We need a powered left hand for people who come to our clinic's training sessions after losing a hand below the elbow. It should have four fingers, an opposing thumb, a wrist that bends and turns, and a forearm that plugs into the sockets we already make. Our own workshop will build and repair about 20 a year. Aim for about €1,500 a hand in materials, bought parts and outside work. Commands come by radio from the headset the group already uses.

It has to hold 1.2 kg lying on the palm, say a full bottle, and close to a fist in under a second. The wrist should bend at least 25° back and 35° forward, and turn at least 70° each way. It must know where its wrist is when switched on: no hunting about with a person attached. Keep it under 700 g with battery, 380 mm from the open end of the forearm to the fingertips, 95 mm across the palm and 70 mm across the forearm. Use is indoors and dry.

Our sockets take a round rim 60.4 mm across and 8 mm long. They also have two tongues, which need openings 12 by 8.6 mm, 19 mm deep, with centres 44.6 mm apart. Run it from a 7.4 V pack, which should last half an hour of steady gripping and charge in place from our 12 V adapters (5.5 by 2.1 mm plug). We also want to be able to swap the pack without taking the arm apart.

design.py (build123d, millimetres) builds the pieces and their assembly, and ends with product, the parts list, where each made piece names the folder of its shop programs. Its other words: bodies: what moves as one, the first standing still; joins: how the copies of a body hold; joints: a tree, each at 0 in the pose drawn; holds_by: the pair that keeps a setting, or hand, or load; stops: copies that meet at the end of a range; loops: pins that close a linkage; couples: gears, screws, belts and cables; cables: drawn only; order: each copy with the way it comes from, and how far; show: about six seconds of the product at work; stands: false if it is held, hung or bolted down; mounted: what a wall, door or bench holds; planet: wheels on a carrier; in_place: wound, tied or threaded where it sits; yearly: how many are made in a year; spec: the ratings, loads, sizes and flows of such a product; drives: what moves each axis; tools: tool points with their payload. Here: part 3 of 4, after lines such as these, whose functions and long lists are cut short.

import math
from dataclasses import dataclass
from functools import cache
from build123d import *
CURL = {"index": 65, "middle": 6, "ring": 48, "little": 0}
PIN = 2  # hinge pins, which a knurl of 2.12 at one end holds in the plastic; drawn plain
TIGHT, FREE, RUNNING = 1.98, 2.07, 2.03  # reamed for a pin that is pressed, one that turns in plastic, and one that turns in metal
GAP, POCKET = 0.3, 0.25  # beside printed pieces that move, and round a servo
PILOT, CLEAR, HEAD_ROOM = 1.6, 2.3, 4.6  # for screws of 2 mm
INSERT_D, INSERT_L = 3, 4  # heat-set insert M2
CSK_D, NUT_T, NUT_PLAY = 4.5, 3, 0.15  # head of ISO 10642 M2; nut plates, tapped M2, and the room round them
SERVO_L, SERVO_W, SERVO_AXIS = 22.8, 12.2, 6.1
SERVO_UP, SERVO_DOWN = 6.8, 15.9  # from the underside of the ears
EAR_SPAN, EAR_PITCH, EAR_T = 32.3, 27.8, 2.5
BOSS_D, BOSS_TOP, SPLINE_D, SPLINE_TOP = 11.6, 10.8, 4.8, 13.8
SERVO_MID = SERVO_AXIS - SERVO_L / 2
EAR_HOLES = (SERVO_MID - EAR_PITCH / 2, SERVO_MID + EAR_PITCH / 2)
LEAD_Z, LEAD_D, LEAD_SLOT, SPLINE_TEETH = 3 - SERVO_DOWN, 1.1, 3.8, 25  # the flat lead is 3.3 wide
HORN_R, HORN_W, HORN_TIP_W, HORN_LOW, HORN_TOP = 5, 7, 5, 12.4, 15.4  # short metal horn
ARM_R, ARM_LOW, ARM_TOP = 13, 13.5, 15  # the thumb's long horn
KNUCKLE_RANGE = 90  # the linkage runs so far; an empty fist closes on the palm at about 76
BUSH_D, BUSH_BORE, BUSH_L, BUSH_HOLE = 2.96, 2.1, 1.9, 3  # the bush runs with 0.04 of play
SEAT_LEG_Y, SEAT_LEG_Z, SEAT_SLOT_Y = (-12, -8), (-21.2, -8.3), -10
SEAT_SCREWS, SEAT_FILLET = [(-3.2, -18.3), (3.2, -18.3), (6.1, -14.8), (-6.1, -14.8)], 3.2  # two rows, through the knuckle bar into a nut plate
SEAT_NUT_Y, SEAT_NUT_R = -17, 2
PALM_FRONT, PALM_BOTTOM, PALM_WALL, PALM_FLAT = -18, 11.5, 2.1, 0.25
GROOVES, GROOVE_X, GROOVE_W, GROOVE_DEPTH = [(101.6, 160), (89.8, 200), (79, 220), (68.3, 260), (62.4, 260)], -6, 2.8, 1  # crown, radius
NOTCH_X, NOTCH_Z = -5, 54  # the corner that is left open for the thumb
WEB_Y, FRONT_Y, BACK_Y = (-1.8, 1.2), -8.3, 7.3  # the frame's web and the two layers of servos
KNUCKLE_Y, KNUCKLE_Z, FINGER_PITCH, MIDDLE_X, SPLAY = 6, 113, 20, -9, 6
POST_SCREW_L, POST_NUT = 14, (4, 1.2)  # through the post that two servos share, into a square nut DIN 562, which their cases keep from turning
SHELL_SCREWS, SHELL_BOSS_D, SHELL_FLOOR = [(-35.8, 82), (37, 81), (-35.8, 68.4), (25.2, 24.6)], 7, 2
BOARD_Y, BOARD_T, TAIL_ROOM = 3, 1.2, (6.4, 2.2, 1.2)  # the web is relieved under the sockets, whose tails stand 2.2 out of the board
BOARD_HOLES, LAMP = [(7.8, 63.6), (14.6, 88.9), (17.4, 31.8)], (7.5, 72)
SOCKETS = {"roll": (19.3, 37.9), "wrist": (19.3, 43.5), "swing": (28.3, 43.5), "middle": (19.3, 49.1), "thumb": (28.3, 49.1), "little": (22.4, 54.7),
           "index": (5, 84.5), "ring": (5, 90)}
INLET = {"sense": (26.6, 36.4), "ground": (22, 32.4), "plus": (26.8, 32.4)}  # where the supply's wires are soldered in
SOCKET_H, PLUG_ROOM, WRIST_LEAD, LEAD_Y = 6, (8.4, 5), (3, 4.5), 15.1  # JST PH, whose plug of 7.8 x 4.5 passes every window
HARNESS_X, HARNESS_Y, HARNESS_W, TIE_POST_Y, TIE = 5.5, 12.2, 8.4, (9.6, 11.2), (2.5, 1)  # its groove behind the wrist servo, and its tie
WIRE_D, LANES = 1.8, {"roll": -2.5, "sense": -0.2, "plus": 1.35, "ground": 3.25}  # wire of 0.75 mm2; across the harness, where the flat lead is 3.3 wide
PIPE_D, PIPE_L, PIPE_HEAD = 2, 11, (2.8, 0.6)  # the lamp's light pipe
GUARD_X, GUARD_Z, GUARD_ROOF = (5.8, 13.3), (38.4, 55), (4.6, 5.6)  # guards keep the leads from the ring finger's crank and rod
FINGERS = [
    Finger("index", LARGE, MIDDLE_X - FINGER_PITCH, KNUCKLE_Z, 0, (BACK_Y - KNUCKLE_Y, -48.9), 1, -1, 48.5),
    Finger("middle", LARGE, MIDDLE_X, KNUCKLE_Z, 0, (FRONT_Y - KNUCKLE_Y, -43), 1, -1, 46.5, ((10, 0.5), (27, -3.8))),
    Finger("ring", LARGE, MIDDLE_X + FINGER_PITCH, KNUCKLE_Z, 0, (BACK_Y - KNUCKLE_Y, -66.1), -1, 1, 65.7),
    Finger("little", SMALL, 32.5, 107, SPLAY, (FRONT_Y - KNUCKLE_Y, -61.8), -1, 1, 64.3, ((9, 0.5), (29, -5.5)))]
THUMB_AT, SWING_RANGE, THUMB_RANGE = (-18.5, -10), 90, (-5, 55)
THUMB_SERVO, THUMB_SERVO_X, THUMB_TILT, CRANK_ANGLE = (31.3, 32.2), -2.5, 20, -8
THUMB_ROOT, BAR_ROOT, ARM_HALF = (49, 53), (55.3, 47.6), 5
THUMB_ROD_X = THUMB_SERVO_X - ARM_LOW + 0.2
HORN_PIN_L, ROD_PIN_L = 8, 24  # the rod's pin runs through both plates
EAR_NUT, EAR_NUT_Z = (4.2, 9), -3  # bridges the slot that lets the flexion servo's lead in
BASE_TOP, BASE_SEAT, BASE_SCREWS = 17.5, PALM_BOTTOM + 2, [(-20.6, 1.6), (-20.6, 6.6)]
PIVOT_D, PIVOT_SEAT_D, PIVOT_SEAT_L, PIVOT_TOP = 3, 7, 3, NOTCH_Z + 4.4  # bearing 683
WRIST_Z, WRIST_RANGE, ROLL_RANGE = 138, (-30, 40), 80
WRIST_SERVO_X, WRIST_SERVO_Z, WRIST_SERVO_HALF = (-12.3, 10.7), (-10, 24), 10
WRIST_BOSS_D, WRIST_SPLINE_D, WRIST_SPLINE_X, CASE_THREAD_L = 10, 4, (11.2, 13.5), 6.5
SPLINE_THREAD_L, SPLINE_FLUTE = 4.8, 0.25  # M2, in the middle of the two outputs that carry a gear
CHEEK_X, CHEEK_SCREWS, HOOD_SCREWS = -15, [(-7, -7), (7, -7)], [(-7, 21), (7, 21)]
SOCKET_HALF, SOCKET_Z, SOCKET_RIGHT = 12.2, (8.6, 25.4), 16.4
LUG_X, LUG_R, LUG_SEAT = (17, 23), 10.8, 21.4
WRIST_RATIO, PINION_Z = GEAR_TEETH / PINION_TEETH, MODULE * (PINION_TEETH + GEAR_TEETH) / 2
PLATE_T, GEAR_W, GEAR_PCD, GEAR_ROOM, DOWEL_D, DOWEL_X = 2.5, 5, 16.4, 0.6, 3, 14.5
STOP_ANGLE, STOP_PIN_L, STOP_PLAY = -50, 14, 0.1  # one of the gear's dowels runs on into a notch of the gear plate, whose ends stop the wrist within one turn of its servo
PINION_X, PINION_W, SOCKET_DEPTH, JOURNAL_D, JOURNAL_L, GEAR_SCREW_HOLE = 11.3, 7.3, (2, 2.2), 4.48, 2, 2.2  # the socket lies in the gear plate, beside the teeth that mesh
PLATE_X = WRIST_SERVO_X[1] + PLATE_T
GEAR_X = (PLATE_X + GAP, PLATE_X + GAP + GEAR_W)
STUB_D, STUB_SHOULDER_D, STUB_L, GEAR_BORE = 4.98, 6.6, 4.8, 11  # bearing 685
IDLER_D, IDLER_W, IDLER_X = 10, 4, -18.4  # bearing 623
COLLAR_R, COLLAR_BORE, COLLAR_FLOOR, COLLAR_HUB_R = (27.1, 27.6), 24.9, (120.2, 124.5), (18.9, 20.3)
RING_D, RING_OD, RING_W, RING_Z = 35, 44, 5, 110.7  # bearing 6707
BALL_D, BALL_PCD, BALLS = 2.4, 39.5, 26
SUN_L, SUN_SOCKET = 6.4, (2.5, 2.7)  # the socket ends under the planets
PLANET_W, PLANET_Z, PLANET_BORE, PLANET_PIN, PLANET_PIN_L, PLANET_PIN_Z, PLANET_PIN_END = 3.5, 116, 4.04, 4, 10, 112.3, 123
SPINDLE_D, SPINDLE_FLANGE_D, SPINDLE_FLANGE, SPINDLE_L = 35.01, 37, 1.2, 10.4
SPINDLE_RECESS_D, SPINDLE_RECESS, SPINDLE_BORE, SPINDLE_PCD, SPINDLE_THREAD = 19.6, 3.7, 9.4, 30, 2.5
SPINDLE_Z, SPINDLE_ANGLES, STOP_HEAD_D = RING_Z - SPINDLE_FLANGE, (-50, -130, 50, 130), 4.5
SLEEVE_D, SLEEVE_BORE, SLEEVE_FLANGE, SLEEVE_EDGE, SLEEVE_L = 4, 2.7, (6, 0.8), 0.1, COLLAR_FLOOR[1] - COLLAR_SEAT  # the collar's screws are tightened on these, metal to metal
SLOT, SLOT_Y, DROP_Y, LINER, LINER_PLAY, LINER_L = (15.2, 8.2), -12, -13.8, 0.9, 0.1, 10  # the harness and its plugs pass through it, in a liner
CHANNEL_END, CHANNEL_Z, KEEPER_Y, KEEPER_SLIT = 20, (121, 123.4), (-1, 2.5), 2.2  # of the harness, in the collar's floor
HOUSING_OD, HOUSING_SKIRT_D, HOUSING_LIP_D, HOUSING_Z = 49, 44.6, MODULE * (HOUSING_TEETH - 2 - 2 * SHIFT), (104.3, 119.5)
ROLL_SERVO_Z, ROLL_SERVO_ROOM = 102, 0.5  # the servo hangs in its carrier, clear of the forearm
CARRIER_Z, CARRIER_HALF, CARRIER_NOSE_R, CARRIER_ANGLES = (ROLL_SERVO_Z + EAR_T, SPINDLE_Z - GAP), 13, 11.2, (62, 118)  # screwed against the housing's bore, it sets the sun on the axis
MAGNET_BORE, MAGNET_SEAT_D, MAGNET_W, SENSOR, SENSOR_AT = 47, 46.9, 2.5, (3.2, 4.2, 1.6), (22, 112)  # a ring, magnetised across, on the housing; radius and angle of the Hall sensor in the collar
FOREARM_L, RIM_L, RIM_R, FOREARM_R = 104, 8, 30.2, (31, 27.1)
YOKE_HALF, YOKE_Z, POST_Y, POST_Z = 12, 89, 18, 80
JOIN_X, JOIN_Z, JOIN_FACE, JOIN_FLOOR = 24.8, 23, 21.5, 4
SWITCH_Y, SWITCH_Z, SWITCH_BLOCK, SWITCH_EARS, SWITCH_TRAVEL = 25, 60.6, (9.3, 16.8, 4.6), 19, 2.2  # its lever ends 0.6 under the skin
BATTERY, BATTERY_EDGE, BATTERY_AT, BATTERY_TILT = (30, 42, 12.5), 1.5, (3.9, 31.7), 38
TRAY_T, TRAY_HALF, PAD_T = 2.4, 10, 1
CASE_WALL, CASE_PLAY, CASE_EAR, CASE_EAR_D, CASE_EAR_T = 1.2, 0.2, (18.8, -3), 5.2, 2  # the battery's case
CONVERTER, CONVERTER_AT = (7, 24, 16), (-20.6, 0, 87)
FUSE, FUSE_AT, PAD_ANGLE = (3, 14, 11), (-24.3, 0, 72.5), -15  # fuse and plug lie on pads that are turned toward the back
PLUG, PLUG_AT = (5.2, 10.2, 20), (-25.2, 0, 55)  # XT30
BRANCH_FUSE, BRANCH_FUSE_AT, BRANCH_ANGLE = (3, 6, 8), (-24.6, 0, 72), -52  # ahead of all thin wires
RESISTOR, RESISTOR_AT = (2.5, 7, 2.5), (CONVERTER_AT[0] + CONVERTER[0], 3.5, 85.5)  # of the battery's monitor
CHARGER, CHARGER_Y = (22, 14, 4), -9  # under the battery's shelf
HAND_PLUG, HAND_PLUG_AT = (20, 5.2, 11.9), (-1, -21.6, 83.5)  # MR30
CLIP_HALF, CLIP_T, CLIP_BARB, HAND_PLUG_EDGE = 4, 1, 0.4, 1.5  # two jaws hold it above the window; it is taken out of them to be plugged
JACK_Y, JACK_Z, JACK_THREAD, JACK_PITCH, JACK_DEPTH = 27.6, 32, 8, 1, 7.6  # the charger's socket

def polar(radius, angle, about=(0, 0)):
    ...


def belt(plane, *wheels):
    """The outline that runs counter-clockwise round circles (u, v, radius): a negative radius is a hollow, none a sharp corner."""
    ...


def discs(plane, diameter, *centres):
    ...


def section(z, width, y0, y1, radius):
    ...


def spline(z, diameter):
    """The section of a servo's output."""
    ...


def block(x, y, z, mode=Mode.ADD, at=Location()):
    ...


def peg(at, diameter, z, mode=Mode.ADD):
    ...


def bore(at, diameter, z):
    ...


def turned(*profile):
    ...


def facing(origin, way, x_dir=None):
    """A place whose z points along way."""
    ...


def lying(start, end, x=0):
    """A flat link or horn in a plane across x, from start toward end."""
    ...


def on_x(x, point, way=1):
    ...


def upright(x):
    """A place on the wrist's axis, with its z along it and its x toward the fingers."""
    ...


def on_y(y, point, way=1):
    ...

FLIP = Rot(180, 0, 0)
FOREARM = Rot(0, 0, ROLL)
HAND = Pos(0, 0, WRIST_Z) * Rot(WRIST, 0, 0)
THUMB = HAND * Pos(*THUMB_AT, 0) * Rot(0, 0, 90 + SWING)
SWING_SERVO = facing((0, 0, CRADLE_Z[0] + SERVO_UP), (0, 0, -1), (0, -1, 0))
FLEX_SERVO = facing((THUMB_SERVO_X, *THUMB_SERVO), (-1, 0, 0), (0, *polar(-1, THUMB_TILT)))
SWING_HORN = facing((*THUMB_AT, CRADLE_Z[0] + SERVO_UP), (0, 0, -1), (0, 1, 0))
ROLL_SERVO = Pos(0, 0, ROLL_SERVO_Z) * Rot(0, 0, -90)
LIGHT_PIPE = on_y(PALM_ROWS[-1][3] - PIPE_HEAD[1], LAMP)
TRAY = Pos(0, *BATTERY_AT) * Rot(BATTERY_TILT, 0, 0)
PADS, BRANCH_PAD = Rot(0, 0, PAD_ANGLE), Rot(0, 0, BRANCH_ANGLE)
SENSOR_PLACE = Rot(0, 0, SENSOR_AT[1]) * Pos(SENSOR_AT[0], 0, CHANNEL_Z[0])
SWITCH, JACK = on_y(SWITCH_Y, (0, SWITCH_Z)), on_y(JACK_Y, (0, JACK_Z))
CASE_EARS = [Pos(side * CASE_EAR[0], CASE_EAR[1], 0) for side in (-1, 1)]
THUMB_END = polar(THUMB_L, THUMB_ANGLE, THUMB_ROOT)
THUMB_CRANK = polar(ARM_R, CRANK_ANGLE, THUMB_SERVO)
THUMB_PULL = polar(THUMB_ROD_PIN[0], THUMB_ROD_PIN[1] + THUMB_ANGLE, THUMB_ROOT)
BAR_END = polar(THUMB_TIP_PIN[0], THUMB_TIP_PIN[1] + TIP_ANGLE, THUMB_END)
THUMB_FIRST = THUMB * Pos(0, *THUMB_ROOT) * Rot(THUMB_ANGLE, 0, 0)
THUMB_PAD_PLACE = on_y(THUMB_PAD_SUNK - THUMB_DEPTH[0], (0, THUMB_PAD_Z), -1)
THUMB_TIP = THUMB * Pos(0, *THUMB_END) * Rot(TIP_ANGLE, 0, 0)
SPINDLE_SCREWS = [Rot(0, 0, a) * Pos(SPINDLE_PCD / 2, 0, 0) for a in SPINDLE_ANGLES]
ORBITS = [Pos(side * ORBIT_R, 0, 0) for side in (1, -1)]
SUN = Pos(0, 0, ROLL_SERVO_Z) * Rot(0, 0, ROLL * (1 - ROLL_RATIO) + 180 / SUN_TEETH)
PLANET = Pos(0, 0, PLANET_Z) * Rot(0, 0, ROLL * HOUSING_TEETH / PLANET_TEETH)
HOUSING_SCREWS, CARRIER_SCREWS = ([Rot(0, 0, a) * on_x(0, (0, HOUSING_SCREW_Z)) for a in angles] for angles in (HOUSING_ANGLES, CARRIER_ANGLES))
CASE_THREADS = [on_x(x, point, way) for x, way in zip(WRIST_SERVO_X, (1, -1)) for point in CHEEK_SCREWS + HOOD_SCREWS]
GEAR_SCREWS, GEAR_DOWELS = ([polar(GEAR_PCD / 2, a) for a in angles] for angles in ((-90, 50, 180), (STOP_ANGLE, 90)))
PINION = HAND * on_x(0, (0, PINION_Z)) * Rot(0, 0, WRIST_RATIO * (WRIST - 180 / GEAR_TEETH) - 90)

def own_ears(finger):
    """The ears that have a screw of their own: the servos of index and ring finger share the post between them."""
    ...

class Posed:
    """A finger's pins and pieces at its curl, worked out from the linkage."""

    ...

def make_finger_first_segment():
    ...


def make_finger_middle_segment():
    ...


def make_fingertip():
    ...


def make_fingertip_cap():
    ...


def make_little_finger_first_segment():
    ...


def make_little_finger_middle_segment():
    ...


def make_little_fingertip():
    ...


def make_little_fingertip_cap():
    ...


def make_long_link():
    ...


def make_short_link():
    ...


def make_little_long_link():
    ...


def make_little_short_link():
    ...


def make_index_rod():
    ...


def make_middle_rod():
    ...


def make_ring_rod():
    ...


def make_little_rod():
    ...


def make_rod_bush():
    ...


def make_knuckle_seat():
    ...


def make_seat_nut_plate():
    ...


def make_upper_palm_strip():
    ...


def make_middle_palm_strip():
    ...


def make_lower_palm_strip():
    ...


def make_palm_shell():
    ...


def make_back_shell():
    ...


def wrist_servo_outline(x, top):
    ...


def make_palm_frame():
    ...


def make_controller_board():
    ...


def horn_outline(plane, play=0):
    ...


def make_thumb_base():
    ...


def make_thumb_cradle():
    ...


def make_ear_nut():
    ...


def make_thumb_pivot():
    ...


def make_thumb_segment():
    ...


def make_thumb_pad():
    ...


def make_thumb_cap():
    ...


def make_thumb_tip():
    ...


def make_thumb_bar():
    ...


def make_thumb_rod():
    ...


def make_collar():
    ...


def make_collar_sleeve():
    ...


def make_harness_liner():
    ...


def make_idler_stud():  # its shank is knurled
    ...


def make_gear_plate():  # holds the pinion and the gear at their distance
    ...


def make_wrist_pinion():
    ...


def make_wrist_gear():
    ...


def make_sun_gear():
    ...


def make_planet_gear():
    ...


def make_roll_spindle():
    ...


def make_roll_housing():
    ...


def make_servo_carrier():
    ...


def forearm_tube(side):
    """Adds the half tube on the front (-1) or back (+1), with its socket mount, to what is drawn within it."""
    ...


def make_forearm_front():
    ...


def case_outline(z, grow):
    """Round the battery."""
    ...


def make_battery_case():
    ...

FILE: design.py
def make_forearm_back():
    side, (half_w, front, half_h) = SERVO_W / 2 + ROLL_SERVO_ROOM, SWITCH_BLOCK
    with BuildPart() as half:
        block((-TRAY_HALF, TRAY_HALF), (JACK_Y - JACK_DEPTH, 30), (JACK_Z, 50))  # the battery's shelf and its bracket
        peg(JACK, JACK_THREAD + 4, (-JACK_DEPTH, 3))
        block((-20, 20), (-30, 40), (0, 30), Mode.SUBTRACT, TRAY)
        extrude(TRAY * case_outline(-TRAY_T, CASE_PLAY + CASE_WALL), TRAY_T, dir=TRAY.z_axis.direction)
        for at in CASE_EARS:
            extrude(TRAY * at * discs(Plane.XY.offset(-2 * TRAY_T), CASE_EAR_D + 1, (0, 0)), 2 * TRAY_T, dir=TRAY.z_axis.direction)
        block((-YOKE_HALF, YOKE_HALF), (0, 30), (YOKE_Z, ROLL_SERVO_Z))  # yoke round the roll servo, open on the side of its lead
        for x in (-1, 1):
            block((x * side, x * YOKE_HALF), (POST_Y, 30), (POST_Z, YOKE_Z))
        x, y, z = CONVERTER_AT
        block((-30, x), (0, y + CONVERTER[1] / 2), (z - CONVERTER[2] / 2, z + CONVERTER[2] / 2))  # pads: all that is soldered together lies in this half
        for (x, _, z), size, at in ((FUSE_AT, FUSE, PADS), (PLUG_AT, PLUG, PADS), (BRANCH_FUSE_AT, BRANCH_FUSE, BRANCH_PAD)):
            block((-30, x), (-4, 4), (z - size[2] / 2, z + size[2] / 2), at=at)
        block((-half_w, half_w), (front, 30), (SWITCH_Z - half_h, SWITCH_Z + half_h))
        forearm_tube(1)
        bore(JACK, JACK_THREAD - JACK_PITCH, (-JACK_DEPTH, 0))  # printed at the core size, and tapped
        bore(JACK, JACK_THREAD + 2.4, (0, 4))
        for at in CASE_EARS:
            bore(TRAY * at, PILOT, (-2 * TRAY_T, 0))
        block((-12.5, 12.5), (-half_h, half_h), (-5.6, 0), at=SWITCH)  # sunk seat of the switch
        block((-12.5, 12.5), (-half_h, half_h), (0, 5), Mode.SUBTRACT, SWITCH)
        block((-6.6, 6.6), (-3.65, 3.65), (front + 1 - SWITCH_Y, 1), Mode.SUBTRACT, SWITCH)
        block((-6.6, 1.5), (front + 1, SWITCH_Y - 4.6), (SWITCH_Z - half_h, SWITCH_Z), Mode.SUBTRACT)  # for its wires
        for x in (-1, 1):
            bore(SWITCH * Pos(x * SWITCH_EARS / 2, 0, 0), PILOT, (-5.6, 0))
        block((SERVO_AXIS - SERVO_L - ROLL_SERVO_ROOM, SERVO_AXIS), (-side, side), (-20, 0), Mode.SUBTRACT, ROLL_SERVO)
        block((-HOUSING_SKIRT_D / 2 - 0.2, 0), (-side, side), (-1.6 - ROLL_SERVO_ROOM, 15), Mode.SUBTRACT, ROLL_SERVO)  # for its ear and screw
        block((-CARRIER_HALF - GAP, CARRIER_HALF + GAP), (0, 30), (FOREARM_L, RING_Z), Mode.SUBTRACT)  # and its carrier
        for x in (-JOIN_X, JOIN_X):
            bore(on_y(0, (x, JOIN_Z)), CLEAR, (0, JOIN_FLOOR))
            bore(on_y(0, (x, JOIN_Z)), HEAD_ROOM, (JOIN_FLOOR, 30))
            block((x, 1.4 * x), (10.5, 30), (JOIN_Z - HEAD_ROOM / 2, JOIN_Z + HEAD_ROOM / 2), Mode.SUBTRACT)
    return half.part


# Bought parts, to their outer sizes
def servo_case(inner_ear=True):
    with BuildPart() as case:
        extrude(Pos(SERVO_MID, 0, 0) * section(-SERVO_DOWN, SERVO_L, -SERVO_W / 2, SERVO_W / 2, 0.6), SERVO_DOWN + SERVO_UP, dir=(0, 0, 1))
        block((SERVO_MID - EAR_SPAN / 2, SERVO_MID + EAR_SPAN / 2 if inner_ear else 0), (-SERVO_W / 2, SERVO_W / 2), (0, EAR_T))
        peg(Location(), BOSS_D, (SERVO_UP, BOSS_TOP))
        peg(Pos(-6.6, 0, 0), 5.6, (SERVO_UP, BOSS_TOP))
        bore(Location(), SPLINE_D + 0.4, (BOSS_TOP - 2, BOSS_TOP))
        for x in EAR_HOLES:
            bore(Pos(x, 0, 0), 2.2, (0, EAR_T))
    return case.part


def make_servo_case():
    return servo_case()


def make_swing_servo_case():  # its inner ear is sawn off, so that it can swing within the palm
    return servo_case(inner_ear=False)


def make_servo_output():
    with BuildPart() as output:
        peg(Location(), SPLINE_D, (BOSS_TOP - 2, SPLINE_TOP))
    return output.part


def horn_hub(top):
    """The hub on the spline, with its screw."""
    peg(Location(), HORN_W, (BOSS_TOP + GAP, top))
    bore(Location(), SPLINE_D, (BOSS_TOP, SPLINE_TOP))
    screw_face(top)


def screw_face(top):
    with BuildSketch(Plane.XY.offset(top)) as head:
        Circle(2.3)
        Circle(1.8, mode=Mode.SUBTRACT)
        Rectangle(2.2, 0.5)
        Rectangle(0.5, 2.2)
    extrude(head.sketch, -0.6, mode=Mode.SUBTRACT)


def make_short_horn():
    with BuildPart() as horn:
        extrude(horn_outline(Plane.XY.offset(HORN_LOW)), HORN_TOP - HORN_LOW, dir=(0, 0, 1))
        horn_hub(HORN_TOP)
        bore(Pos(HORN_R, 0, 0), 2, (HORN_LOW, HORN_TOP))
    return horn.part


def make_long_horn():
    with BuildPart() as horn:
        extrude(belt(Plane.XY.offset(ARM_LOW), (0, 0, HORN_W / 2), (ARM_R, 0, 2.3)), ARM_TOP - ARM_LOW, dir=(0, 0, 1))
        horn_hub(ARM_TOP)
        bore(Pos(ARM_R, 0, 0), FREE, (ARM_LOW, ARM_TOP))
    return horn.part


def make_wrist_servo_case():
    left, right = WRIST_SERVO_X
    with BuildPart() as case:
        extrude(wrist_servo_outline(left, (WRIST_SERVO_Z[1], 3)), right - left, dir=(1, 0, 0))
        peg(on_x(0, (0, PINION_Z)), WRIST_BOSS_D - 0.05, (right, WRIST_SPLINE_X[0]))
        bore(on_x(0, (0, PINION_Z)), WRIST_SPLINE_D + 0.2, (right - 2.5, WRIST_SPLINE_X[0]))
        block((left + 1.5, right - 1.5), (-WRIST_SERVO_HALF, GAP - WRIST_SERVO_HALF), (-6, 6), Mode.SUBTRACT)  # sunk panel
        for at in CASE_THREADS:
            bore(at, 2, (0, CASE_THREAD_L))
    return case.part


def splined_output(diameter, root, z):
    with BuildPart() as output:
        peg(Location(), diameter, (root, z[0]))
        extrude(spline(z[0], diameter), z[1] - z[0] - GAP, dir=(0, 0, 1))
        peg(Location(), diameter - 2 * GAP, z)
        bore(Location(), 2, (z[1] - SPLINE_THREAD_L, z[1]))
    return output.part


def make_wrist_servo_output():
    return splined_output(WRIST_SPLINE_D, WRIST_SERVO_X[1] - 2.5, WRIST_SPLINE_X)


def make_roll_servo_output():
    return splined_output(SPLINE_D, BOSS_TOP - 2, (BOSS_TOP, SPLINE_TOP))


def ring(inner, outer, width):
    with BuildPart() as part:
        peg(Location(), outer, (0, width))
        bore(Location(), inner, (0, width))
    return part.part


def race(inner, outer):
    with BuildPart() as part:
        add(ring(inner, outer, RING_W))
        chamfer(part.edges().filter_by(GeomType.CIRCLE), 0.28)
        with Locations((0, 0, RING_W / 2)):
            Torus(BALL_PCD / 2, 0.52 * BALL_D, mode=Mode.SUBTRACT)
    return part.part


def make_roll_bearing_balls():
    with BuildPart() as balls:
        add(Pos(0, 0, RING_W / 2 - 0.2 * BALL_D) * ring(BALL_PCD - 0.35 * BALL_D, BALL_PCD + 0.35 * BALL_D, 0.8 * BALL_D))  # cage
        with Locations((0, 0, RING_W / 2)):
            with PolarLocations(BALL_PCD / 2, BALLS):
                Sphere(BALL_D / 2)
    return balls.part


def make_screw(d, length, head_d, head_h, tapping=False):
    """Pan head, bearing on z = 0."""
    tip = (0.2, 0.8 * d) if tapping else (0.38 * d, 0.12 * d)
    with BuildPart() as screw:
        turned((0, -length), (tip[0], -length), (d / 2, tip[1] - length), (d / 2, 0), (head_d / 2, 0), (head_d / 2, head_h, 0.55 * head_h), (0, head_h))
        recess(head_h, d, 0)
    return screw.part


def make_sunk_screw(d, length, head_d, hex_af):
    tip = (0.4 * d, 0.1 * d)
    with BuildPart() as screw:
        turned((0, -length), (tip[0], -length), (d / 2, tip[1] - length), (d / 2, (d - head_d) / 2), (head_d / 2, 0), (0, 0))
        recess(0, d, hex_af)
    return screw.part


def recess(top, d, hex_af):
    with BuildSketch(Plane.XY.offset(top)) as drive:
        if hex_af:
            RegularPolygon(hex_af / 2, 6, major_radius=False)
        else:
            Rectangle(d, 0.25 * d)
            Rectangle(0.25 * d, d)
    extrude(drive.sketch, -0.42 * d, mode=Mode.SUBTRACT)


def make_dowel(length, d=PIN):
    with BuildPart() as dowel:
        peg(Location(), d, (0, length))
        chamfer(dowel.edges().filter_by(GeomType.CIRCLE), d / 10)
    return dowel.part


def make_headed_pin(length):
    with BuildPart() as pin:
        turned((0, -length), (0.76, -length), (PIN / 2, 0.6 - length), (PIN / 2, 0), (1.75, 0), (1.75, 1.2, 1.1), (0, 1.2))
    return pin.part


def make_shoulder_screw():
    with BuildPart() as screw:
        turned((0, -9.8), (0.8, -9.8), (1, -9.6), (1, -6), (1.49, -6), (1.49, 0), (2.5, 0), (2.5, 2), (0, 2))
        recess(2, 3, 2)
    return screw.part


def make_cap_screw(d, length, head_d, hex_af):
    with BuildPart() as screw:
        turned((0, -length), (0.38 * d, -length), (d / 2, 0.12 * d - length), (d / 2, 0), (head_d / 2, 0), (head_d / 2, 0.9 * d), (head_d / 2 - 0.2, d), (0, d))
        recess(d, d, hex_af)
    return screw.part


def make_button_screw(d, length, head_d, head_h, hex_af):
    with BuildPart() as screw:
        turned((0, -length), (0.38 * d, -length), (d / 2, 0.12 * d - length), (d / 2, 0), (head_d / 2, 0), (head_d / 2, 0.15 * head_h), (0.38 * head_d, head_h, 0.8 * head_h), (0, head_h))
        recess(head_h, d, hex_af)
    return screw.part


def make_square_nut(d, width, height):
    with BuildPart() as nut:
        block((-width / 2, width / 2), (-width / 2, width / 2), (0, height))
        bore(Location(), d, (0, height))
    return nut.part


def make_charge_socket():
    with BuildPart() as socket:
        turned((0, -13), (3.25, -13), (3.25, -8), (JACK_THREAD / 2, -8), (JACK_THREAD / 2, 0), (5, 0), (5, 2), (2.85, 2), (2.85, -7), (1, -7), (1, 1), (0, 1))
    return socket.part


def make_light_pipe():
    with BuildPart() as pipe:
        peg(Location(), PIPE_D, (-PIPE_L, 0))
        peg(Location(), PIPE_HEAD[0], (0, PIPE_HEAD[1]))
    return pipe.part


def make_insert():
    with BuildPart() as insert:
        peg(Location(), INSERT_D, (-INSERT_L, 0))
        bore(Location(), 2, (-INSERT_L, 0))
    return insert.part


def module(size, radius):
    with BuildPart() as part:
        Box(*size)
        fillet(part.edges(), radius)
    return part.part


def make_battery_pad():
    with BuildPart() as pad:
        block((-TRAY_HALF, TRAY_HALF), (1 - BATTERY[1] / 2, BATTERY[1] / 2 - 1), (0, PAD_T))
    return pad.part


def make_cable_tie():
    half, (front, back), (width, thickness) = HARNESS_W / 2, (TIE_POST_Y[0], HARNESS_Y + WIRE_D / 2), TIE
    with BuildPart() as tie:
        extrude(section(0, HARNESS_W + 2 * thickness, front - thickness, back + thickness, thickness), width, dir=(0, 0, 1))
        block((half - 3.5, half), (front - 4.2, front - 0.5), (0, 4))
        block((-half, half), (front, back), (0, width), Mode.SUBTRACT)
    return tie.part


def make_switch_body():
    with BuildPart() as body:
        block((-6.35, 6.35), (-3.4, 3.4), (-4.6, 0))
        block((-11.7, 11.7), (-3.4, 3.4), (0, 0.8))
        for x in (-4.7, 0, 4.7):
            block((x - 0.6, x + 0.6), (-0.3, 0.3), (-6.8, -4.6))
        block((-2 - SWITCH_TRAVEL / 2, 2 + SWITCH_TRAVEL / 2), (-1.55, 1.55), (-2, 1), Mode.SUBTRACT)
        for x in (-1, 1):
            bore(Pos(x * SWITCH_EARS / 2, 0, 0), CLEAR, (0, 1))
    return body.part


def make_switch_lever():
    with BuildPart() as lever:
        block((-2, 2), (-1.5, 1.5), (-2, 3))
    return lever.part


POSED = [Posed(finger) for finger in FINGERS]
BIG, LITTLE = POSED[:3], POSED[3]
CONVERTER_PLACE, FUSE_PLACE, PLUG_PLACE, BRANCH_FUSE_PLACE, RESISTOR_PLACE = (Pos(x + size[0] / 2, y, z) for size, (x, y, z) in (
    (CONVERTER, CONVERTER_AT), (FUSE, FUSE_AT), (PLUG, PLUG_AT), (BRANCH_FUSE, BRANCH_FUSE_AT), (RESISTOR, RESISTOR_AT)))

CHARGER_PLACE = TRAY * Pos(0, CHARGER_Y, -TRAY_T - CHARGER[2] / 2)
HAND_PLUG_PLACE = Pos(*HAND_PLUG_AT) * Pos(0, HAND_PLUG[1] / 2, 0)
STRIPS = [HAND * on_y(PALM_FRONT + GROOVE_DEPTH, (GROOVE_X, crown), -1) for crown, _ in GROOVES[:3]]
BOARD = facing((0, BOARD_Y, 0), (0, 1, 0), (-1, 0, 0))
FLEX_HORN = facing((THUMB_SERVO_X, *THUMB_SERVO), (-1, 0, 0), (0, *polar(1, CRANK_ANGLE)))
WRIST_AXIS = Pos(0, 0, WRIST_Z)

if __name__ == "__main__":
    first, middle, tip, seat = make_finger_first_segment(), make_finger_middle_segment(), make_fingertip(), make_knuckle_seat()
    long_link, short_link, bush, cap, planet = make_long_link(), make_short_link(), make_rod_bush(), make_fingertip_cap(), make_planet_gear()
    case, output, horn, insert = make_servo_case(), make_servo_output(), make_short_horn(), make_insert()
    dowel = {length: make_dowel(length) for length in (6, 8, 10, 12, 14, 16)}
    tapping = {length: make_screw(2, length, 3.8, 1.66, tapping=True) for length in (6, 8, 10)}
    m2 = {length: make_screw(2, length, 4, 1.6) for length in (5, 6, 8, 10, POST_SCREW_L)}
    sunk_m2 = {length: make_sunk_screw(2, length, 4.48, 1.3) for length in (6, 8)}
    sleeve, collar_screw, nut_plate, seat_screw = make_collar_sleeve(), make_button_screw(SPINDLE_THREAD, 10, 4.7, 1.4, 1.5), make_seat_nut_plate(), make_cap_screw(2, 12, 3.8, 1.5)
    assembly = Compound(children=[
        FOREARM * make_forearm_back(),  # Forearm back-1
        FOREARM * make_forearm_front(),  # Forearm front-1
        *[FOREARM * on_y(0, (x, JOIN_Z)) * insert for x in (-JOIN_X, JOIN_X)],  # Insert
        *[FOREARM * at * Pos(0, 0, HOUSING_SKIRT_D / 2 - 0.2) * insert for at in HOUSING_SCREWS],  # Insert
        *[FOREARM * on_y(JOIN_FLOOR, (x, JOIN_Z)) * m2[8] for x in (-JOIN_X, JOIN_X)],  # Cover screw
        FOREARM * TRAY * make_battery_pad(),  # Battery pad-1
        FOREARM * TRAY * Pos(0, 0, PAD_T + BATTERY[2] / 2) * module(BATTERY, BATTERY_EDGE),  # Battery-1
        FOREARM * TRAY * make_battery_case(),  # Battery case-1
        FOREARM * CONVERTER_PLACE * module(CONVERTER, 1),  # Converter-1
        FOREARM * PADS * FUSE_PLACE * module(FUSE, 0.8),  # Fuse-1
        FOREARM * PADS * PLUG_PLACE * module(PLUG, 1),  # Battery connector-1
        FOREARM * HAND_PLUG_PLACE * module(HAND_PLUG, HAND_PLUG_EDGE),  # Hand connector-1
        FOREARM * BRANCH_PAD * BRANCH_FUSE_PLACE * module(BRANCH_FUSE, 0.8),  # Branch fuse-1
        FOREARM * RESISTOR_PLACE * module(RESISTOR, 0.6),  # Sense resistor-1
        FOREARM * CHARGER_PLACE * module(CHARGER, 0.8),  # Charger-1
        FOREARM * JACK * make_charge_socket(),  # Charge socket-1
        FOREARM * SWITCH * make_switch_body(),  # Power switch body-1
        FOREARM * SWITCH * Pos(SWITCH_TRAVEL / 2, 0, 0) * make_switch_lever(),  # Power switch lever-1
        *[FOREARM * SWITCH * Pos(x * SWITCH_EARS / 2, 0, 0.8) * tapping[6] for x in (-1, 1)],  # Short tapping screw
        FOREARM * ROLL_SERVO * case,  # Roll servo case-1
        SUN * make_roll_servo_output(),  # Roll servo output-1
        SUN * Pos(0, 0, BOSS_TOP + GAP) * make_sun_gear(),  # Sun gear-1
        SUN * Pos(0, 0, BOSS_TOP + GAP + SUN_L) * sunk_m2[8],  # Sun screw-1
        FOREARM * Pos(0, 0, CARRIER_Z[0]) * make_servo_carrier(),  # Servo carrier-1
        *[FOREARM * ROLL_SERVO * Pos(x, 0, 0) * FLIP * m2[6] for x in EAR_HOLES],  # Roll ear screw
        *[FOREARM * at * Pos(0, 0, HOUSING_OD / 2) * sunk_m2[6] for at in CARRIER_SCREWS],  # Carrier screw
        Pos(0, 0, SPINDLE_Z) * make_roll_spindle(),  # Roll spindle-1
        Pos(0, 0, SPINDLE_Z + (SPINDLE_L - LINER_L) / 2) * make_harness_liner(),  # Harness liner-1
        *[at * Pos(0, 0, PLANET_PIN_Z) * make_dowel(PLANET_PIN_L, PLANET_PIN) for at in ORBITS],  # Planet pin
        *[at * PLANET * planet for at in ORBITS],  # Planet gear
        *[at * Pos(0, 0, SPINDLE_Z) * FLIP * make_cap_screw(SPINDLE_THREAD, 4, STOP_HEAD_D, 2) for at in SPINDLE_SCREWS[:2]],  # Stop screw
        Pos(0, 0, RING_Z) * race(RING_D, BALL_PCD - 0.6 * BALL_D),  # Roll bearing inner ring-1
        Pos(0, 0, RING_Z) * race(BALL_PCD + 0.6 * BALL_D, RING_OD),  # Roll bearing outer ring-1
        Pos(0, 0, RING_Z) * make_roll_bearing_balls(),  # Roll bearing balls-1
        FOREARM * Pos(0, 0, HOUSING_Z[0]) * make_roll_housing(),  # Roll housing-1
        FOREARM * Pos(0, 0, HOUSING_Z[1] - MAGNET_W) * ring(MAGNET_BORE, HOUSING_OD, MAGNET_W),  # Roll magnet-1
        *[FOREARM * at * Pos(0, 0, HOUSING_OD / 2) * sunk_m2[6] for at in HOUSING_SCREWS],  # Housing screw
        Location() * make_collar(),  # Collar-1
        *[at * Pos(0, 0, COLLAR_FLOOR[1] + SLEEVE_FLANGE[1]) * FLIP * sleeve for at in SPINDLE_SCREWS],  # Collar sleeve
        *[at * Pos(0, 0, COLLAR_FLOOR[1] + SLEEVE_FLANGE[1]) * collar_screw for at in SPINDLE_SCREWS],  # Collar screw
        SENSOR_PLACE * Pos(0, 0, SENSOR[2] / 2) * module(SENSOR, 0.3),  # Roll sensor-1
        HAND * make_wrist_servo_case(),  # Wrist servo case-1
        PINION * make_wrist_servo_output(),  # Wrist servo output-1
        PINION * Pos(0, 0, PINION_X) * make_wrist_pinion(),  # Wrist pinion-1
        PINION * Pos(0, 0, PINION_X + PINION_W + JOURNAL_L) * m2[10],  # Pinion screw-1
        HAND * upright(WRIST_SERVO_X[1]) * make_gear_plate(),  # Gear plate-1
        *[HAND * on_x(PLATE_X, point) * sunk_m2[8] for point in CHEEK_SCREWS],  # Plate screw
        WRIST_AXIS * upright(GEAR_X[0]) * make_wrist_gear(),  # Wrist gear-1
        HAND * upright(GEAR_X[0]) * ring(5, 6.9, GEAR_W),  # Gear bearing inner ring-1
        WRIST_AXIS * upright(GEAR_X[0]) * ring(7.5, GEAR_BORE, GEAR_W),  # Gear bearing outer ring-1
        *[WRIST_AXIS * on_x(LUG_SEAT, point) * m2[6] for point in GEAR_SCREWS],  # Lug screw
        WRIST_AXIS * on_x(WRIST_SERVO_X[1] + GAP, GEAR_DOWELS[0]) * make_dowel(STOP_PIN_L, DOWEL_D),  # Stop pin-1
        WRIST_AXIS * on_x(DOWEL_X, GEAR_DOWELS[1]) * make_dowel(10, DOWEL_D),  # Lug dowel-1
        *[HAND * on_x(CHEEK_X, point, -1) * m2[8] for point in CHEEK_SCREWS],  # Cheek screw
        *[HAND * on_x(SOCKET_RIGHT, point) * m2[10] for point in HOOD_SCREWS],  # Hood screw
        HAND * on_x(WRIST_SERVO_X[0], (0, 0), -1) * make_idler_stud(),  # Idler stud-1
        HAND * on_x(IDLER_X, (0, 0), -1) * ring(3, 5.2, IDLER_W),  # Idler bearing inner ring-1
        WRIST_AXIS * on_x(IDLER_X, (0, 0), -1) * ring(5.8, IDLER_D, IDLER_W),  # Idler bearing outer ring-1
        HAND * on_x(IDLER_X - IDLER_W, (0, 0), -1) * make_shoulder_screw(),  # Idler screw-1
        HAND * make_palm_frame(),  # Palm frame-1
        HAND * Pos(HARNESS_X, 0, SOCKET_Z[1]) * make_cable_tie(),  # Cable tie-1
        HAND * make_palm_shell(),  # Palm shell-1
        STRIPS[0] * make_upper_palm_strip(),  # Upper palm strip-1
        STRIPS[1] * make_middle_palm_strip(),  # Middle palm strip-1
        STRIPS[2] * make_lower_palm_strip(),  # Lower palm strip-1
        HAND * make_back_shell(),  # Back shell-1
        HAND * LIGHT_PIPE * make_light_pipe(),  # Light pipe-1
        *[HAND * on_y(WEB_Y[0], point) * insert for point in SHELL_SCREWS],  # Insert
        *[HAND * on_y(WEB_Y[1] + SHELL_FLOOR, point) * m2[8] for point in SHELL_SCREWS],  # Cover screw
        HAND * BOARD * make_controller_board(),  # Controller board-1
        *[HAND * on_y(BOARD_Y + BOARD_T, point) * tapping[6] for point in BOARD_HOLES],  # Short tapping screw
        *[FOREARM * TRAY * at * Pos(0, 0, CASE_EAR_T) * tapping[6] for at in CASE_EARS],  # Short tapping screw
        *[p.servo * case for p in POSED],  # Finger servo case
        *[p.horn * output for p in POSED],  # Finger servo output
        *[p.horn * horn for p in POSED],  # Finger servo horn
        *[p.servo * Pos(x, 0, EAR_T) * tapping[8] for p in POSED for x in own_ears(p.finger)],  # Ear screw
        POSED[0].servo * Pos(EAR_HOLES[1], 0, EAR_T) * m2[POST_SCREW_L],  # Post screw-1
        POSED[2].servo * Pos(EAR_HOLES[1], 0, EAR_T) * make_square_nut(2, *POST_NUT),  # Post nut-1
        *[p.horn * Pos(HORN_R, 0, HORN_TOP) * bush for p in POSED],  # Rod bush
        *[p.horn * Pos(HORN_R, 0, HORN_TOP + BUSH_L) * m2[5] for p in POSED],  # Crank screw
        POSED[0].rod * make_index_rod(),  # Index rod-1
        POSED[1].rod * make_middle_rod(),  # Middle rod-1
        POSED[2].rod * make_ring_rod(),  # Ring rod-1
        LITTLE.rod * make_little_rod(),  # Little rod-1
        *[p.at * seat for p in POSED],  # Knuckle seat
        *[p.at * on_y(SEAT_NUT_Y, (0, 0), -1) * nut_plate for p in POSED],  # Seat nut plate
        *[p.at * on_y(SEAT_LEG_Y[1], point) * seat_screw for p in POSED for point in SEAT_SCREWS],  # Seat screw
        *[p.first * first for p in BIG],  # Finger first segment
        *[p.middle * middle for p in BIG],  # Finger middle segment
        *[p.tip * tip for p in BIG],  # Fingertip
        *[p.tip * cap for p in BIG],  # Fingertip cap
        *[p.link * long_link for p in BIG],  # Long link
        *[p.tip_link * short_link for p in BIG],  # Short link
        LITTLE.first * make_little_finger_first_segment(),  # Little finger first segment-1
        LITTLE.middle * make_little_finger_middle_segment(),  # Little finger middle segment-1
        LITTLE.tip * make_little_fingertip(),  # Little fingertip-1
        LITTLE.tip * make_little_fingertip_cap(),  # Little fingertip cap-1
        LITTLE.link * make_little_long_link(),  # Little long link-1
        LITTLE.tip_link * make_little_short_link(),  # Little short link-1
        *[p.dowel((0, 0), 16) * dowel[16] for p in BIG],  # Knuckle pin
        LITTLE.dowel((0, 0), 14) * dowel[14],  # Little knuckle pin-1
        *[p.dowel(p.seat_pin, 8) * dowel[8] for p in POSED],  # Seat pin
        *[p.dowel(point, 14) * dowel[14] for p in BIG for point in (p.rod_pin, p.middle_joint, p.first_pin, p.end_joint)],  # Joint pin
        *[p.dowel(point, 8) * dowel[8] for p in BIG for point in (p.middle_pin, p.tip_pin)],  # Link pin
        *[LITTLE.dowel(point, 12) * dowel[12] for point in (LITTLE.rod_pin, LITTLE.middle_joint, LITTLE.first_pin, LITTLE.end_joint)],  # Little joint pin
        *[LITTLE.dowel(point, 6) * dowel[6] for point in (LITTLE.middle_pin, LITTLE.tip_pin)],  # Little link pin
        HAND * make_thumb_base(),  # Thumb base-1
        *[HAND * Pos(*point, BASE_SEAT) * FLIP * tapping[10] for point in BASE_SCREWS],  # Long tapping screw
        HAND * Pos(THUMB_AT[0], THUMB_AT[1] + HORN_R, BASE_SEAT) * FLIP * m2[5],  # Crank screw-5
        HAND * SWING_HORN * output,  # Swing servo output-1
        HAND * SWING_HORN * horn,  # Swing servo horn-1
        THUMB * SWING_SERVO * make_swing_servo_case(),  # Swing servo case-1
        THUMB * make_thumb_cradle(),  # Thumb cradle-1
        THUMB * SWING_SERVO * Pos(EAR_HOLES[0], 0, EAR_T) * tapping[8],  # Ear screw-7
        THUMB * Pos(0, 0, NOTCH_Z + PIVOT_SEAT_L) * make_thumb_pivot(),  # Thumb pivot-1
        THUMB * Pos(0, 0, NOTCH_Z) * ring(PIVOT_D, 4.3, PIVOT_SEAT_L),  # Thumb bearing inner ring-1
        THUMB * Pos(0, 0, NOTCH_Z) * ring(4.7, PIVOT_SEAT_D, PIVOT_SEAT_L),  # Thumb bearing outer ring-1
        THUMB * FLEX_SERVO * case,  # Thumb servo case-1
        THUMB * FLEX_HORN * output,  # Thumb servo output-1
        THUMB * FLEX_HORN * make_long_horn(),  # Thumb servo horn-1
        THUMB * FLEX_SERVO * Pos(EAR_HOLES[0], 0, EAR_T) * tapping[8],  # Ear screw-8
        THUMB * FLEX_SERVO * Pos(EAR_HOLES[1], 0, EAR_NUT_Z - NUT_T) * make_ear_nut(),  # Ear nut-1
        THUMB * FLEX_SERVO * Pos(EAR_HOLES[1], 0, EAR_T) * m2[10],  # Ear nut screw-1
        THUMB * lying(THUMB_CRANK, THUMB_PULL, THUMB_ROD_X) * make_thumb_rod(),  # Thumb rod-1
        THUMB * on_x(THUMB_SERVO_X - ARM_TOP - 0.1, THUMB_CRANK, -1) * make_headed_pin(HORN_PIN_L),  # Horn pin-1
        THUMB * on_x(THUMB_ROD_X - 0.1, THUMB_PULL, -1) * make_headed_pin(ROD_PIN_L),  # Rod pin-1
        THUMB_FIRST * make_thumb_segment(),  # Thumb segment-1
        THUMB_FIRST * THUMB_PAD_PLACE * make_thumb_pad(),  # Thumb pad-1
        THUMB_TIP * make_thumb_tip(),  # Thumb tip-1
        THUMB_TIP * make_thumb_cap(),  # Thumb cap-1
        THUMB * lying(BAR_ROOT, BAR_END) * make_thumb_bar(),  # Thumb bar-1
        *[THUMB * on_x(-8, point) * dowel[16] for point in (THUMB_ROOT, THUMB_END)],  # Thumb joint pin
        *[THUMB * on_x(-4, point) * dowel[8] for point in (BAR_ROOT, BAR_END)],  # Link pin
    ])


def spot(place, *point):
    return [round(v, 3) for v in (place * Pos(*point)).position]


def way(place, *direction):
    return [round(v, 5) for v in ((place * Pos(*direction)).position - place.position).normalized()]


def copies(name, *numbers):
    return [f"{name}-{n}" for n in numbers]


def made(name, material, finish):
    return {name: {"folder": name.lower().replace(" ", "_"), "material": material, "finish": finish}}


def tapped(d, pitch, place, z):
    return {"male": False, "d": d, "pitch": pitch, "from": spot(place, 0, 0, z[0]), "to": spot(place, 0, 0, z[1])}


def centre_thread(top):
    return tapped(2, 0.4, Location(), (top, top - SPLINE_THREAD_L))


def servo_parts(name, finish, horn=None, **output):
    parts = {"case": {"material": "aluminium", "finish": finish, "grams": 18.7}, "output": {"material": "hardened steel", "finish": "ground steel", "grams": 0.7, **output},
             "horn": horn and {"material": "aluminium", "grams": 0.6, **horn}}
    return {f"{name} servo {part}": {"bought": MICRO_SERVO, **facts} for part, facts in parts.items() if facts}


def knurled_pin(length, kind):
    return {"bought": f"hinge pin {PIN} x {length}, {kind}, hardened, nickel-plated", "material": "hardened steel", "finish": "nickel", "grams": round(0.025 * length, 2)}


def hinge(name, on, moves, place, point=(0, 0), axis=(1, 0, 0), **more):
    return {"name": name, "type": "hinge", "on": on, "moves": moves, "at": spot(place, 0, *point), "axis": way(place, *axis), **more}


def loop(first, second, place, point):
    return {"between": [first, second], "at": spot(place, 0, *point), "axis": way(place, 1, 0, 0)}


def put(names, place=Location(), direction=(0, 0, 1), travel=25):
    return {"put": [names] if isinstance(names, str) else names, "from": way(place, *direction), "travel": travel}


def put_by(names, place, *moves):
    """Comes in by several straight moves, given from its place outward."""
    return {"put": [names] if isinstance(names, str) else names, "path": [[round(v * math.hypot(*move), 3) for v in way(place, *move)] for move in moves]}


def servo_group(name, number, place):
    return {"group": f"{name} servo {number}".lower(), "steps": [{"put": [f"{name} servo case-{number}", f"{name} servo output-{number}"]}, put(f"{name} servo horn-{number}", place, travel=8)]}


def on(body, place, *points):
    return [(body, (place * Pos(*point)).position) for point in points]


def cable(d, finish, *corners, cores=1):
    """A cable that runs straight from corner to corner (body, point), and rounds each at a little over three diameters."""
    runs = [(b - a).normalized() for (_, a), (_, b) in zip(corners, corners[1:])]
    through = [(*corners[0], runs[0])]
    for (body, corner), before, after in zip(corners[1:], runs, runs[1:]):
        reach = 3.2 * d * math.tan(math.radians(before.get_angle(after)) / 2)
        through += [(body, corner - before * reach, before), (body, corner + after * reach, after)]
    through.append((*corners[-1], runs[-1]))
    return {"d": d, "finish": finish, "cores": cores, "through": [[body, [round(v, 2) for v in point], [round(v, 4) for v in run]] for body, point, run in through]}


def in_arm(d, finish, *points):
    return cable(d, finish, *on("forearm", FOREARM, *points))


def at_charger(x):
    return on("forearm", FOREARM * CHARGER_PLACE, (x, CHARGER[1] / 2 + 5, 0), (x, CHARGER[1] / 2, 0))


def pigtail(d, finish, pole, turn, *points):
    """To the hand's plug, long enough for it to be taken out at the window."""
    x, y, z = HAND_PLUG_AT
    return in_arm(d, finish, *points, *[(end, y + HAND_PLUG[1] / 2, z + pole) for end in (turn, x - HAND_PLUG[0] / 2)])


def servo_lead(body, servo, straight, corners, socket):
    """The flat three-core lead from a micro servo's case."""
    return cable(LEAD_D, BLACK, *on(body, servo, (SERVO_AXIS, 0, LEAD_Z), (SERVO_AXIS + straight, 0, LEAD_Z)), *corners, *plugged(socket), cores=3)


def plugged(socket):
    x, z = SOCKETS[socket]
    return on("palm", HAND, (x, LEAD_Y, z), (x, BOARD_Y + BOARD_T + SOCKET_H, z))


def under_guard(layer):
    """Through the web, and under the roof of the guard that lies beneath the ring finger's rod."""
    y, z = WEB_Y[1] + 0.6 + LEAD_D * layer, GUARD_Z[1] + 2.2
    return on("palm", HAND, (-0.2 - 1.1 * layer, y, z - 0.6 * layer), (16.3, y, z + 1.2 * layer), (16.3, LEAD_Y, z + 1.2 * layer))


def behind_wrist(x, y):
    return on("palm", HAND, (HARNESS_X + x, y + 9.3, -0.5), (HARNESS_X + x, y, 6.5))


def through_wrist(name, y=HARNESS_Y):
    """Up through the roll spindle, along the collar's channel, in a slack loop behind the wrist servo and up the frame's groove, side by side."""
    x, middle = LANES[name], sum(CHANNEL_Z) / 2
    return [*on("collar", Location(), (x, DROP_Y, 91), (x, DROP_Y, middle), (x, 17.5, middle), (x + 1.5, 23, 132)), *behind_wrist(x, y)]


def supply_wire(name, d, finish, pole, turn, over):
    """From the hand's plug, in a service loop that is long enough for the roll either way, to the board."""
    (x, z), y, height = INLET[name], HAND_PLUG_AT[1] + HAND_PLUG[1] / 2, HAND_PLUG_AT[2] + pole
    return cable(d, finish, *on("forearm", FOREARM, (HAND_PLUG_AT[0] + HAND_PLUG[0] / 2, y, height), (15.6, y + 1, height), (21.8, -9, height + 2.5), (15, -3.4, 89 + 0.6 * pole)),
                 *through_wrist(name), *on("palm", HAND, (HARNESS_X + LANES[name], HARNESS_Y, turn), (x, over, z), (x, BOARD_Y + BOARD_T, z)))


class Digit:
    """The copies of one finger, and how they move, hold and go together."""

    def __init__(self, k, posed):
        self.posed, self.name, self.n = posed, posed.name, k + 1
        if posed is LITTLE:
            parts = [f"Little {part.lower()}-1" for part in FINGER_PIECES]
            pins = ["Little knuckle pin-1", *copies("Little joint pin", 1, 2, 3, 4), *copies("Little link pin", 1, 2)]
        else:
            parts = [f"{part}-{k + 1}" for part in FINGER_PIECES]
            pins = [f"Knuckle pin-{k + 1}", *copies("Joint pin", *range(4 * k + 1, 4 * k + 5)), *copies("Link pin", 2 * k + 1, 2 * k + 2)]
        self.first, self.middle, self.tip, self.cap, self.link, self.tip_link = parts
        self.knuckle_pin, self.rod_pin, self.middle_joint, self.first_pin, self.end_joint, self.middle_pin, self.tip_pin = pins
        self.seat, self.nut_plate, self.seat_pin, self.bush, self.screw, self.case, self.output, self.horn = (
            f"{part}-{k + 1}" for part in ("Knuckle seat", "Seat nut plate", "Seat pin", "Rod bush", "Crank screw", "Finger servo case", "Finger servo output", "Finger servo horn"))
        self.rod = f"{posed.name.capitalize()} rod-1"
        before, after = (sum(len(own_ears(finger)) for finger in FINGERS[:n]) for n in (k, k + 1))
        self.ear_screws, self.seat_screws = copies("Ear screw", *range(before + 1, after + 1)), copies("Seat screw", *range(4 * k + 1, 4 * k + 5))
        self.clear = (0, math.copysign(25, posed.finger.servo[0] + KNUCKLE_Y), 0)  # out of the palm, on the side where the servo lies
        self.fixed = [self.seat, self.nut_plate, self.seat_pin, self.case, *self.ear_screws, *self.seat_screws]

    def bodies(self):
        return {f"{self.name} {body}": parts for body, parts in {
            "first": [self.first, self.knuckle_pin, self.rod_pin, self.middle_joint, self.first_pin], "middle": [self.middle, self.middle_pin, self.end_joint], "tip": [self.tip, self.tip_pin, self.cap],
            "link": [self.link], "tip link": [self.tip_link], "rod": [self.rod], "crank": [self.output, self.horn, self.bush, self.screw]}.items()}

    def joins(self):
        return [[part, parts[0], "glue" if part == self.cap else "press"] for parts in [[self.seat, self.seat_pin], *list(self.bodies().values())[:3]] for part in parts[1:]]

    def joints(self):
        p, n, curl = self.posed, self.name, CURL[self.name]
        return [hinge(f"{n} knuckle", "palm", f"{n} first", p.at, range=[-curl, KNUCKLE_RANGE - curl]),
                hinge(f"{n} middle joint", f"{n} first", f"{n} middle", p.at, p.middle_joint), hinge(f"{n} end joint", f"{n} middle", f"{n} tip", p.at, p.end_joint),
                hinge(f"{n} link", "palm", f"{n} link", p.at, p.seat_pin), hinge(f"{n} tip link", f"{n} first", f"{n} tip link", p.at, p.first_pin),
                hinge(f"{n} rod", f"{n} first", f"{n} rod", p.at, p.rod_pin), hinge(f"{n} crank", "palm", f"{n} crank", p.at, p.finger.servo)]

    def loops(self):
        p, n = self.posed, self.name
        return [loop(f"{n} link", f"{n} middle", p.at, p.middle_pin), loop(f"{n} tip link", f"{n} tip", p.at, p.tip_pin), loop(f"{n} rod", f"{n} crank", p.at, p.crank_pin)]

    def group(self):
        p = self.posed
        pin = lambda name: put(name, p.at, (1, 0, 0), 18)
        return {"group": f"{self.name} finger", "steps": [
            {"put": [self.tip]}, put(self.cap, p.tip), put(self.tip_link, p.tip_link, (-1, 0, 0), 12), pin(self.tip_pin), put(self.middle, p.tip_link, (-1, 0, 0), 45), pin(self.end_joint),
            put(self.link, p.link, (-1, 0, 0), 15), pin(self.middle_pin), put(self.first, p.link, (-1, 0, 0), 65), pin(self.middle_joint), pin(self.first_pin),
            put(self.seat, p.at, (0, -0.3, -1), 25), pin(self.knuckle_pin), pin(self.seat_pin), put(self.rod, p.rod, (1, 0, 0), 25), pin(self.rod_pin)]}

    def servo_steps(self):
        return [put(f"@finger servo {self.n}", HAND, self.clear), put(self.ear_screws[0], self.posed.servo, travel=55), *[self.shaft_step(name, 8.3) for name in self.ear_screws[1:]]]

    def shaft_step(self, names, travel=6.5):
        return put_by(names, self.posed.at, (-travel * self.posed.finger.side, 0, 0), self.clear)

    def finger_steps(self, direction):
        return [put(f"@{self.name} finger", HAND, direction, 75), put(self.seat_screws, HAND, (0, 1, 0), 30), self.shaft_step(self.bush), self.shaft_step(self.screw)]


FINGER_PIECES = ("Finger first segment", "Finger middle segment", "Fingertip", "Fingertip cap", "Long link", "Short link")
DIGITS = [Digit(k, posed) for k, posed in enumerate(POSED)]
INDEX_F, MIDDLE_F, RING_F, LITTLE_F = DIGITS
DIGITAL = ", magnetic encoder, ball-raced, with torque limit and overload protection"
MICRO_SERVO = "micro bus servo 20 g, aluminium case, coreless, steel gears, multi-turn, 6 V 0.59 N m" + DIGITAL
WRIST_UNIT = "compact bus servo 23 g, steel gears, 360 deg, 6 V 1.1 N m" + DIGITAL
ROLL_BEARING, SLIDE_SWITCH = "thin section bearing 35 x 44 x 5, radial, 1.8 kN", "panel slide switch 12.7 x 6.8, 2.2 mm travel, 0.5 A 28 V"
RED, BLACK, YELLOW, GREY, NBR = "#c0281e plastic", "black plastic", "#d8b23c plastic", "#a0a0a0 plastic", "rubber NBR"
SHORT_HORN = {"finish": "aluminium", "threads": [tapped(2, 0.4, Pos(HORN_R, 0, 0), (HORN_TOP, HORN_LOW))]}
BLUE, WHITE, LAVENDER, VIOLET, STAINLESS = "#7fa8e6 plastic", "#eef1f8 plastic", "#c1c6e4 plastic", "#a585ee plastic", "stainless spring steel 301"
PRINTED = {"Forearm back": LAVENDER, "Forearm front": LAVENDER, "Battery case": LAVENDER, "Harness liner": LAVENDER, "Collar": "#a8a8a6 plastic", "Palm frame": BLUE, "Palm shell": VIOLET, "Back shell": VIOLET,
           "Finger first segment": "#c3c6da plastic", "Finger middle segment": "#a9adc4 plastic", "Fingertip": GREY,
           "Little finger first segment": "#c3c6da plastic", "Little finger middle segment": "#a9adc4 plastic", "Little fingertip": GREY,
           "Thumb base": LAVENDER, "Thumb cradle": WHITE, "Thumb segment": WHITE, "Thumb tip": GREY, "Thumb rod": "#c3c6da plastic"}
LASER_CUT = ["Long link", "Short link", "Little long link", "Little short link", "Index rod", "Middle rod", "Ring rod", "Little rod", "Thumb bar"]
RUBBER = {"Fingertip cap": GREY, "Little fingertip cap": GREY, "Thumb cap": GREY, "Thumb pad": WHITE, "Upper palm strip": VIOLET, "Middle palm strip": VIOLET, "Lower palm strip": VIOLET}
GEARS = {**dict.fromkeys(["Wrist gear", "Wrist pinion", "Sun gear"], "case-hardening steel 16MnCr5"), "Planet gear": "alloy steel 42CrMo4"}  # all run in grease

ALUMINIUM_PIECES = ["Knuckle seat", "Seat nut plate", "Ear nut", "Roll spindle", "Roll housing", "Servo carrier"]
STANDARD = {"Insert": "INSERT M2x4", "Cover screw": "ISO7045 M2x8", "Short tapping screw": "TAPPING 2x6", "Ear screw": "TAPPING 2x8", "Long tapping screw": "TAPPING 2x10",
            "Housing screw": "ISO10642 M2x6", "Plate screw": "ISO10642 M2x8", "Cheek screw": "ISO7045 M2x8", "Hood screw": "ISO7045 M2x10", "Lug dowel": "ISO2338 3x10", "Charge socket": "JACK 5.5x2.1",
            **{f"{name} bearing {part} ring": f"BEARING {size}" for name, size in (("Gear", 685), ("Idler", 623), ("Thumb", 683)) for part in ("inner", "outer")}}
LOCKED = {"Collar screw": "ISO7380 M2.5x10", "Lug screw": "ISO7045 M2x6", "Crank screw": "ISO7045 M2x5", "Stop screw": "ISO4762 M2.5x4", "Seat screw": "ISO4762 M2x12", "Sun screw": "ISO10642 M2x8",
          "Pinion screw": "ISO7045 M2x10", "Carrier screw": "ISO10642 M2x6", "Roll ear screw": "ISO7045 M2x6", "Ear nut screw": "ISO7045 M2x10", "Post screw": f"ISO7045 M2x{POST_SCREW_L}"}
PALM_STRIPS = ["Upper palm strip-1", "Middle palm strip-1", "Lower palm strip-1"]
ON_PADS = ["Converter-1", "Battery connector-1", "Fuse-1", "Branch fuse-1"]
HINGE_PINS = {"Knuckle pin": 16, "Thumb joint pin": 16, "Joint pin": 14, "Little knuckle pin": 14, "Little joint pin": 12, "Seat pin": 8, "Link pin": 8, "Little link pin": 6}
HEADED_PINS = {"Horn pin": HORN_PIN_L, "Rod pin": ROD_PIN_L}

product = {
    "name": "Robotic prosthetic hand with wrist and forearm",
    "yearly": 20,
    "pieces": {
        **{key: value for name, finish in PRINTED.items() for key, value in made(name, "PETG", finish).items()},
        **{key: value for name in LASER_CUT for key, value in made(name, STAINLESS, "stainless steel").items()},
        **{key: value for name in ALUMINIUM_PIECES for key, value in made(name, "aluminium 6061-T6", "aluminium").items()},
        **{key: value for name, finish in RUBBER.items() for key, value in made(name, NBR, finish).items()},
        **{key: value for name, steel in GEARS.items() for key, value in made(name, steel, "blackened steel").items()},
        **made("Gear plate", "brass C360", "brass"), **made("Thumb pivot", "brass C360", "brass"), **made("Collar sleeve", "brass C360", "brass"),
        **made("Rod bush", "brass C360", "brass"), **made("Idler stud", "brass C360", "brass"), **made("Controller board", "FR4", "green"),
        **{name: {"bought": size} for name, size in STANDARD.items()},
        **{name: {"bought": f"{size} with nylon patch"} for name, size in LOCKED.items()},  # DIN 267-28: a locking adhesive would crack the PETG
        **{name: knurled_pin(length, "knurled at one end") for name, length in HINGE_PINS.items()},
        **{name: knurled_pin(length, "round head, knurled at the tip") for name, length in HEADED_PINS.items()},
        **servo_parts("Finger", "#7fa8e6 paint", SHORT_HORN), **servo_parts("Swing", "#7fa8e6 paint", SHORT_HORN),
        **servo_parts("Thumb", "#eef1f8 paint", {"finish": "#eef1f8 paint"}), **servo_parts("Roll", "#9a9eb0 paint", threads=[centre_thread(SPLINE_TOP)]),
        "Wrist servo case": {"bought": WRIST_UNIT, "material": "pa6, glass-filled", "finish": BLUE, "grams": 22, "threads": [tapped(2, 0.4, at, (0, CASE_THREAD_L)) for at in CASE_THREADS]},
        "Wrist servo output": {"bought": WRIST_UNIT, "material": "hardened steel", "finish": "ground steel", "grams": 0.5, "threads": [centre_thread(WRIST_SPLINE_X[1])]},
        "Idler screw": {"bought": "precision shoulder screw 3 x 6, M2 with nylon patch", "material": "stainless steel", "finish": "stainless steel", "grams": 0.7,
                        "threads": [{**tapped(2, 0.4, Location(), (-6, -9.8)), "male": True}]},
        "Planet pin": {"bought": "hardened dowel pin 4 m6 x 10, steel, ISO 8734", "material": "hardened steel", "finish": "ground steel", "grams": 1},
        "Stop pin": {"bought": f"hardened dowel pin {DOWEL_D} m6 x {STOP_PIN_L}, steel, ISO 8734", "material": "hardened steel", "finish": "ground steel", "grams": 0.8},
